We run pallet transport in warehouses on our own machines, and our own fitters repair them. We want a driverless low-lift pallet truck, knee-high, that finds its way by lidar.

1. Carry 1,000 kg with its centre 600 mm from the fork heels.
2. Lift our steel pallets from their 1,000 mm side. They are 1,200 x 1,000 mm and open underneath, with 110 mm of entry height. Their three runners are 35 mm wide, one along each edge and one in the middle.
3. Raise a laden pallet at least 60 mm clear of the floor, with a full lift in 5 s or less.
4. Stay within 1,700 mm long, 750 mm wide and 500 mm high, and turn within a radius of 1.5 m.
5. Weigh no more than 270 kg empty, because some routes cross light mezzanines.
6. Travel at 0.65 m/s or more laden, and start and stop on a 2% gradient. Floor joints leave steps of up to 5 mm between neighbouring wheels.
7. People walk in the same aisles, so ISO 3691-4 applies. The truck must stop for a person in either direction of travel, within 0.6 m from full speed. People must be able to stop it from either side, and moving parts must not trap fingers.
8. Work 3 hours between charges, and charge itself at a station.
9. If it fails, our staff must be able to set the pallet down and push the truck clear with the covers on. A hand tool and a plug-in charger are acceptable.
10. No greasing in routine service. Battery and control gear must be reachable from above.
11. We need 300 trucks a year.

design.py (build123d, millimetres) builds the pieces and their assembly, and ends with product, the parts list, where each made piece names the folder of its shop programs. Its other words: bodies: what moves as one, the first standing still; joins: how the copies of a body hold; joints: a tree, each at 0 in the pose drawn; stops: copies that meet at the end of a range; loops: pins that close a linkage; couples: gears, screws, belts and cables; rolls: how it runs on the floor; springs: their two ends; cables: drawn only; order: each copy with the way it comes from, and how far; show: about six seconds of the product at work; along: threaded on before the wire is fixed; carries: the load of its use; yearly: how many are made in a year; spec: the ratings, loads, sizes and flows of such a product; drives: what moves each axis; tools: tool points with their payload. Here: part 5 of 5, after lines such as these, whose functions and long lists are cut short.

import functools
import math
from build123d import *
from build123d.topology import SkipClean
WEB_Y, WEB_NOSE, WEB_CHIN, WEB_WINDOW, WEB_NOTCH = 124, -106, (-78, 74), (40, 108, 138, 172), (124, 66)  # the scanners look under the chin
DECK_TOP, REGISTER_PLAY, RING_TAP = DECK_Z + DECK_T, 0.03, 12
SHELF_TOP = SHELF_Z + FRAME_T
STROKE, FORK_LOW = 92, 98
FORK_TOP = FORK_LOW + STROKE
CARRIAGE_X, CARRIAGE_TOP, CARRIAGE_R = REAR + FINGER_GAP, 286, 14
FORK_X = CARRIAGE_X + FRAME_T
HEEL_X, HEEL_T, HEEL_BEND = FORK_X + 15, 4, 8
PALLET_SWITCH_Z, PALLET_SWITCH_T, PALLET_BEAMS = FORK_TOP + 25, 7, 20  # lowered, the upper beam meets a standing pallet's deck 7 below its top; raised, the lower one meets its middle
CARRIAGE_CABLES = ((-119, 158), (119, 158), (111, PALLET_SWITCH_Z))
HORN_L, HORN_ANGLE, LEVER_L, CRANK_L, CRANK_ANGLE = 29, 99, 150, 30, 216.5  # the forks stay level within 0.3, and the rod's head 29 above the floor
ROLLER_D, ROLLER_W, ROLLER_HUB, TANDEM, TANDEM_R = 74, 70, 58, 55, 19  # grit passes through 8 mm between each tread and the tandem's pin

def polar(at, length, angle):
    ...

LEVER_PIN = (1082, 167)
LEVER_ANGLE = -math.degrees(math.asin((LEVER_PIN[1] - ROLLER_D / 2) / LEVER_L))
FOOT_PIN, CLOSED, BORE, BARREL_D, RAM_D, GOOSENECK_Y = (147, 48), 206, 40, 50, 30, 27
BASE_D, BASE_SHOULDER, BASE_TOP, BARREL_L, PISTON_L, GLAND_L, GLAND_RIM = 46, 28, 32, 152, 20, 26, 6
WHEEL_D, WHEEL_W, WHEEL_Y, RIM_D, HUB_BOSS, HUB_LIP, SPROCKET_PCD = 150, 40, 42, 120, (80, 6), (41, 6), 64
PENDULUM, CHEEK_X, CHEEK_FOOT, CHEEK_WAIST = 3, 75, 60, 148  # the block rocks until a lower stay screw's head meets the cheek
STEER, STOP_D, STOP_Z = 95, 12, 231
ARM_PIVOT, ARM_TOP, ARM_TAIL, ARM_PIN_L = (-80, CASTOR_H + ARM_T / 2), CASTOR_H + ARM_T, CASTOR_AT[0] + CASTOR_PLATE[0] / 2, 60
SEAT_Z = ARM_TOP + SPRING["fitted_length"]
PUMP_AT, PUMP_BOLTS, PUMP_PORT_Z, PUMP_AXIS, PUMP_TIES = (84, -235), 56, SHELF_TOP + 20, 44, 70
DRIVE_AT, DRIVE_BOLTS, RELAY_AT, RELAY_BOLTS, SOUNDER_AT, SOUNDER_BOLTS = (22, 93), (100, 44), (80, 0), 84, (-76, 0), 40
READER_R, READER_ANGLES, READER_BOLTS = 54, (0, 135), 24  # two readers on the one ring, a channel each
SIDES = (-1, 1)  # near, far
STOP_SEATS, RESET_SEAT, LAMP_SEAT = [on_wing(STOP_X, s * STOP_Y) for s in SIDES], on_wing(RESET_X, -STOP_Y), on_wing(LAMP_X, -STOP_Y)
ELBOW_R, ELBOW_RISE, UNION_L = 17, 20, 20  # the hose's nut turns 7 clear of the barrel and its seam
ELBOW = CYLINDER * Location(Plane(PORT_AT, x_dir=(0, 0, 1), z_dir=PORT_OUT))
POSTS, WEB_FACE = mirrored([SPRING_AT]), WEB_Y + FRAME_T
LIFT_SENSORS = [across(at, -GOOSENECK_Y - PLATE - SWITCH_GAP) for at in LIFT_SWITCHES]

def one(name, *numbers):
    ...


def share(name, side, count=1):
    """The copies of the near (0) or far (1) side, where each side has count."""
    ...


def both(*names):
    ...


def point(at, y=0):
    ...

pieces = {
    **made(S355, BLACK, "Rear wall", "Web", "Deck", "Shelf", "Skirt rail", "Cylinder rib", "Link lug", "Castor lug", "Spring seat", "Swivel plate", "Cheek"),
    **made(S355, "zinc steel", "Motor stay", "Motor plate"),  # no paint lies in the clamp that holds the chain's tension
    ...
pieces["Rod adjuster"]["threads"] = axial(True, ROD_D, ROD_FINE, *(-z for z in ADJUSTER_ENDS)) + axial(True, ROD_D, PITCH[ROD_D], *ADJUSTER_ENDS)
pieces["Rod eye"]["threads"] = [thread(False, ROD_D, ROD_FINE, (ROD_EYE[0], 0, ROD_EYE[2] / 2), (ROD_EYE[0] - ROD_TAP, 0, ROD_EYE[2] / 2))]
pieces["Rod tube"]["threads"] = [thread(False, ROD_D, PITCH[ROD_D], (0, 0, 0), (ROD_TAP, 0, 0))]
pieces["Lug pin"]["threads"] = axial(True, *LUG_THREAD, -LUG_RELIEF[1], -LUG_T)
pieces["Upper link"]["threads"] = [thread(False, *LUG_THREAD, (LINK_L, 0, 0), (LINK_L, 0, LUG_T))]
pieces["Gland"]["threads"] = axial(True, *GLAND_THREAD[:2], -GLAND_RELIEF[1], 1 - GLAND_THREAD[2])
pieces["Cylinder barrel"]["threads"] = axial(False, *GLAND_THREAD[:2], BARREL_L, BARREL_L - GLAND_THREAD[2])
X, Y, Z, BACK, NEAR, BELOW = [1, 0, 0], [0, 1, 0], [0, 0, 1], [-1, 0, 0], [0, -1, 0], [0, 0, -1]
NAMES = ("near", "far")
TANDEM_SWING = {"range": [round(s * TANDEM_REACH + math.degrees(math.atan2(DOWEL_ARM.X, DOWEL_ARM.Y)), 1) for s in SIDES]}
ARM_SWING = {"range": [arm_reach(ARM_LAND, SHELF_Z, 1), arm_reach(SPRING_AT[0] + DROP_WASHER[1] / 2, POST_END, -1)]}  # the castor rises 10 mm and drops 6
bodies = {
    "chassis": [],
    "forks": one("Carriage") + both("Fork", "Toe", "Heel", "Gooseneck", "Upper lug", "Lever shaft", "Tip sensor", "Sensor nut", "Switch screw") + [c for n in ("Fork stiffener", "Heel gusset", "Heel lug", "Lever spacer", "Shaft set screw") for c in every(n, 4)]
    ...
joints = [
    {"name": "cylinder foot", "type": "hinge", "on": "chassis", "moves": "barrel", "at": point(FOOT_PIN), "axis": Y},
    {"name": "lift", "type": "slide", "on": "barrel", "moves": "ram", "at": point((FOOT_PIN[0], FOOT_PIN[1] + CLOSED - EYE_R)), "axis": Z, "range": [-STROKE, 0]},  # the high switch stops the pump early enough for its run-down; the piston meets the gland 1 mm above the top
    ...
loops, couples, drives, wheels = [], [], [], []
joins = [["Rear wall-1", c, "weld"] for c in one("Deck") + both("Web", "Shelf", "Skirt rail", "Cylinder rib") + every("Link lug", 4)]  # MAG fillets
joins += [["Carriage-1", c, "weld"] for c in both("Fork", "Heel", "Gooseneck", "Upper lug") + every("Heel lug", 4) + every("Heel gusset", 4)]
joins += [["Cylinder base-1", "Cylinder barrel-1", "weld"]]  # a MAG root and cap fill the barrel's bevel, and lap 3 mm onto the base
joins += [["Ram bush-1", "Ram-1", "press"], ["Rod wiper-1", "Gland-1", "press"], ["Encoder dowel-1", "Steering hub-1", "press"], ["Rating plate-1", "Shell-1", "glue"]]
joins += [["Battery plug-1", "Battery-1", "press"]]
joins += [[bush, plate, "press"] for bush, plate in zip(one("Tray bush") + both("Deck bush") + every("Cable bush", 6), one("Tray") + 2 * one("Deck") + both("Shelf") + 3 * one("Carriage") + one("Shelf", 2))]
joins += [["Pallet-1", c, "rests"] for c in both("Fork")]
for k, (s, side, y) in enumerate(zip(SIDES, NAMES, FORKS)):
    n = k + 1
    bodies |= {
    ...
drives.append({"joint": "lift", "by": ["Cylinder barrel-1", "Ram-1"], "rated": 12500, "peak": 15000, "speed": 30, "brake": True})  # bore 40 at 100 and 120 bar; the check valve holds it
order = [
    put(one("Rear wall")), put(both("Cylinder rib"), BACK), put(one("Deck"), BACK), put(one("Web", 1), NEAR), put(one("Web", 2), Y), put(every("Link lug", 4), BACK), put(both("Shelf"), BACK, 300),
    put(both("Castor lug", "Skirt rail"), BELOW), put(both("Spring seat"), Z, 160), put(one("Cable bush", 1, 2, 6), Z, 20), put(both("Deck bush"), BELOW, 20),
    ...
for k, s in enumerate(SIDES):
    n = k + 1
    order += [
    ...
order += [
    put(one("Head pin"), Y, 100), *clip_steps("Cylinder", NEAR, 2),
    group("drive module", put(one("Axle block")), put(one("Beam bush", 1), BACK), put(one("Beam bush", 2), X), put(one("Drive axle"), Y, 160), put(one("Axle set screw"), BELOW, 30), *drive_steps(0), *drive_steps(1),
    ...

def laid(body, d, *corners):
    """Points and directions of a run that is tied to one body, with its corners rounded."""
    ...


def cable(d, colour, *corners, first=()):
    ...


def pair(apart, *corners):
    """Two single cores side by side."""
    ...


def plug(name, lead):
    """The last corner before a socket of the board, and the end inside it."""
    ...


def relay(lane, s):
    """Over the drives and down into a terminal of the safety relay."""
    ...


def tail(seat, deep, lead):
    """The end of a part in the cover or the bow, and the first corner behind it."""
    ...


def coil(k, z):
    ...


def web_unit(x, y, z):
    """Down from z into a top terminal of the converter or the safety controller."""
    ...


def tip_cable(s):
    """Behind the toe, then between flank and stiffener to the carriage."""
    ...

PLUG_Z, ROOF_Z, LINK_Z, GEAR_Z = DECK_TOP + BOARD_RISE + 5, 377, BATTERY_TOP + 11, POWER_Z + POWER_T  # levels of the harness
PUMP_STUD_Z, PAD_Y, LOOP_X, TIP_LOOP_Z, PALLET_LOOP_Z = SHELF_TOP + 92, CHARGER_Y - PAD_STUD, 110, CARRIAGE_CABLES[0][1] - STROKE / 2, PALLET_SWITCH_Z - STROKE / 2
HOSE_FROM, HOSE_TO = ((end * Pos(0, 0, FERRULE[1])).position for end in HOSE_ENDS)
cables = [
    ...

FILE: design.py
    cable(3, "yellow", *tail(RESET_SEAT, 22, 13), (62, -250, 345), (74, -215, ROOF_Z - 8), (82, -170, ROOF_Z - 3), *relay(3, -1)),
    *[cable(3, "yellow", *coil(k, z), (102 + 8 * k, -232 - 6 * k, z + 4), (88 + 10 * k, -190, ROOF_Z - 14), (88 + 10 * k, -160, ROOF_Z - 2), *relay(4 + k, -1)) for k, z in enumerate((LINK_Z + 10, LINK_Z + 12))],  # contactors 1 and 2
    cable(3, "grey", *coil(2, LINK_Z + 8), (60, -170, LINK_Z + 2), *plug("pump", 20)),
    *pair((1.25, 0, 0), *tail(LAMP_SEAT, 22, 16), (38, -250, 333), (36, -175, 325), *plug("lamp", 22)),
    cable(3, "grey", (84, -297, SHELF_TOP + 68), (84, -297, 232), (40, -292, 232), (-53, -266, 232), (-53, -266, PLUG_Z), *plug("valve", 13)),
    *pair((0, 0, 1), (SOUNDER_AT[0], -14.5, PLUG_Z), *plug("sounder", 45)),
    cable(4, "grey", (47, -17.5, DECK_TOP + 8), (47, -25, DECK_TOP + 8), *plug("encoder", 9)),
    cable(4, "yellow", (47, 17.5, DECK_TOP + 8), (47, 65, DECK_TOP + 8), (-74, 65, DECK_TOP + 8), *web_unit(-74, 155, DECK_TOP + 8)),  # the two readers to the safety controller

    cable(4, "yellow", *[(*polar((0, 0), r, READER_ANGLES[1]), DECK_TOP + 3) for r in (READER_R + 12, 113)], *web_unit(-80, 166, DECK_TOP + 3)),
    *[cable(4, "grey", *[(sensor * Pos(0, 0, -back)).position for back in (48, 65)], (x, y, 262), *plug(name, x - 79)) for sensor, x, y, name in zip(LIFT_SENSORS, (117, 124), (-72, -82), ("low", "high"))],
    cable(4, "grey", (LOOP_X, -119, TIP_LOOP_Z), (68, -119, TIP_LOOP_Z), (68, -119, 195), (136, -112, 245), *plug("near tip", 57), first=tip_cable(-1)),
    cable(4, "grey", (LOOP_X, 119, TIP_LOOP_Z), (68, 119, TIP_LOOP_Z), (68, 119, 195), (136, 112, 245), (136, 112, PLUG_Z), (119, 60, PLUG_Z), (119, -39, PLUG_Z), *plug("far tip", 15), first=tip_cable(1)),
    cable(4, "grey", (LOOP_X, 111, PALLET_LOOP_Z), (88, 111, PALLET_LOOP_Z), (88, 111, 195), (122, 98, 245), (122, 98, PLUG_Z), (113, 60, PLUG_Z), (113, -31, PLUG_Z), *plug("pallet", 23),
          first=laid("forks", 4, (FORK_X + PALLET_SWITCH_T / 2, 20, PALLET_SWITCH_Z), (FORK_X + PALLET_SWITCH_T, *CARRIAGE_CABLES[2]), (CARRIAGE_X + 2, *CARRIAGE_CABLES[2]))),
    cable(9, "black", (PUMP_AT[0], -WEB_Y, PUMP_PORT_Z), HOSE_TO,  # hose DN5, 200 bar
          first=laid("barrel", 9, HOSE_FROM, (HOSE_FROM.X, HOSE_FROM.Y, PUMP_PORT_Z), (108, -68, PUMP_PORT_Z))),
]


def lifting(drop):
    """The forks sink by drop, and the tandems stay on the floor; at 80 the pallet stands."""
    swing = -LEVER_ANGLE - math.degrees(math.asin((LEVER_PIN[1] - drop - ROLLER_D / 2) / LEVER_L))
    return {"move": {"lift": -drop, "near tandem": swing, "far tandem": swing}, "seconds": 0.3, "steady": True}


def steering(angle):
    """The wheels run against each other and turn the carrier."""
    turn = angle * (2 * WHEEL_Y + WHEEL_W) / WHEEL_D
    return {"move": {"swivel": angle, "near wheel": turn, "far wheel": -turn}, "seconds": 0.7}


product = {
    "name": "Lidar pallet truck",
    "yearly": 300,
    "pieces": pieces,
    "bodies": bodies,
    "joins": joins,
    "joints": joints,
    "loops": loops,
    "couples": couples,
    "drives": drives,
    "tools": [{"on": "Fork-1", "at": [HEEL_X + 600, 0, FORK_TOP], "payload_kg": 1000}],
    "stops": [
        *[{"joint": "swivel", "at": s * STEER, "between": ["Swivel plate-1", f"Steering stop-{k + 1}"]} for k, s in enumerate(SIDES)],
        *[{"joint": "pendulum", "at": s * PENDULUM, "between": [f"Stay screw-{6 - s}", "Cheek-2"]} for s in SIDES],
        *[{"joint": f"{side} castor arm", "at": end, "between": share("Castor arm", k) + share(name, k)} for k, side in enumerate(NAMES) for end, name in zip(ARM_SWING["range"], ("Shelf", "Drop washer"))],
        *[{"joint": f"{side} tandem", "at": end, "between": one("Tandem plate", 2 * k + 1) + one("Tandem dowel", 2 * k + 1)} for k, side in enumerate(NAMES) for end in TANDEM_SWING["range"]],
        {"joint": "lift", "at": -STROKE, "between": ["Ram-1", "Cylinder base-1"]},
    ],
    "springs": [{"copy": f"Spring-{k + 1}", "from": ["chassis", [*at, SEAT_Z]], "to": [f"{NAMES[k]} castor arm", [*at, ARM_TOP]]} for k, at in enumerate(POSTS)],
    "rolls": {"along": BACK, "wheels": wheels},
    "cables": cables,
    "order": order,
    "show": [*[lifting(drop) for drop in (20, 40, 60, 80, 60, 40, 20, 0)], steering(60), steering(-60), steering(0), {"move": {"roll": 900}, "seconds": 2}],
    "carries": [{"on": both("Fork"), "newtons": 9810}],  # the tyres bear 1.1 kN empty and 3.8 kN laden: at a friction of 0.35 they grip with 1,330 N; a laden start on 2% takes 860, and a stop 990
    "spec": {
        "grams": 240000,
        "volts": 48,
        "loads": [{"in": "Cylinder barrel-1", "bar": 120}],
        "flows": [{"of": "oil", "bar": 120, "in": list((ELBOW * Pos(ELBOW_RISE - 2, 0, ELBOW_R)).position), "out": point((FOOT_PIN[0], FOOT_PIN[1] + BASE_TOP + STROKE / 2)), "bore": 4}],
    },
}
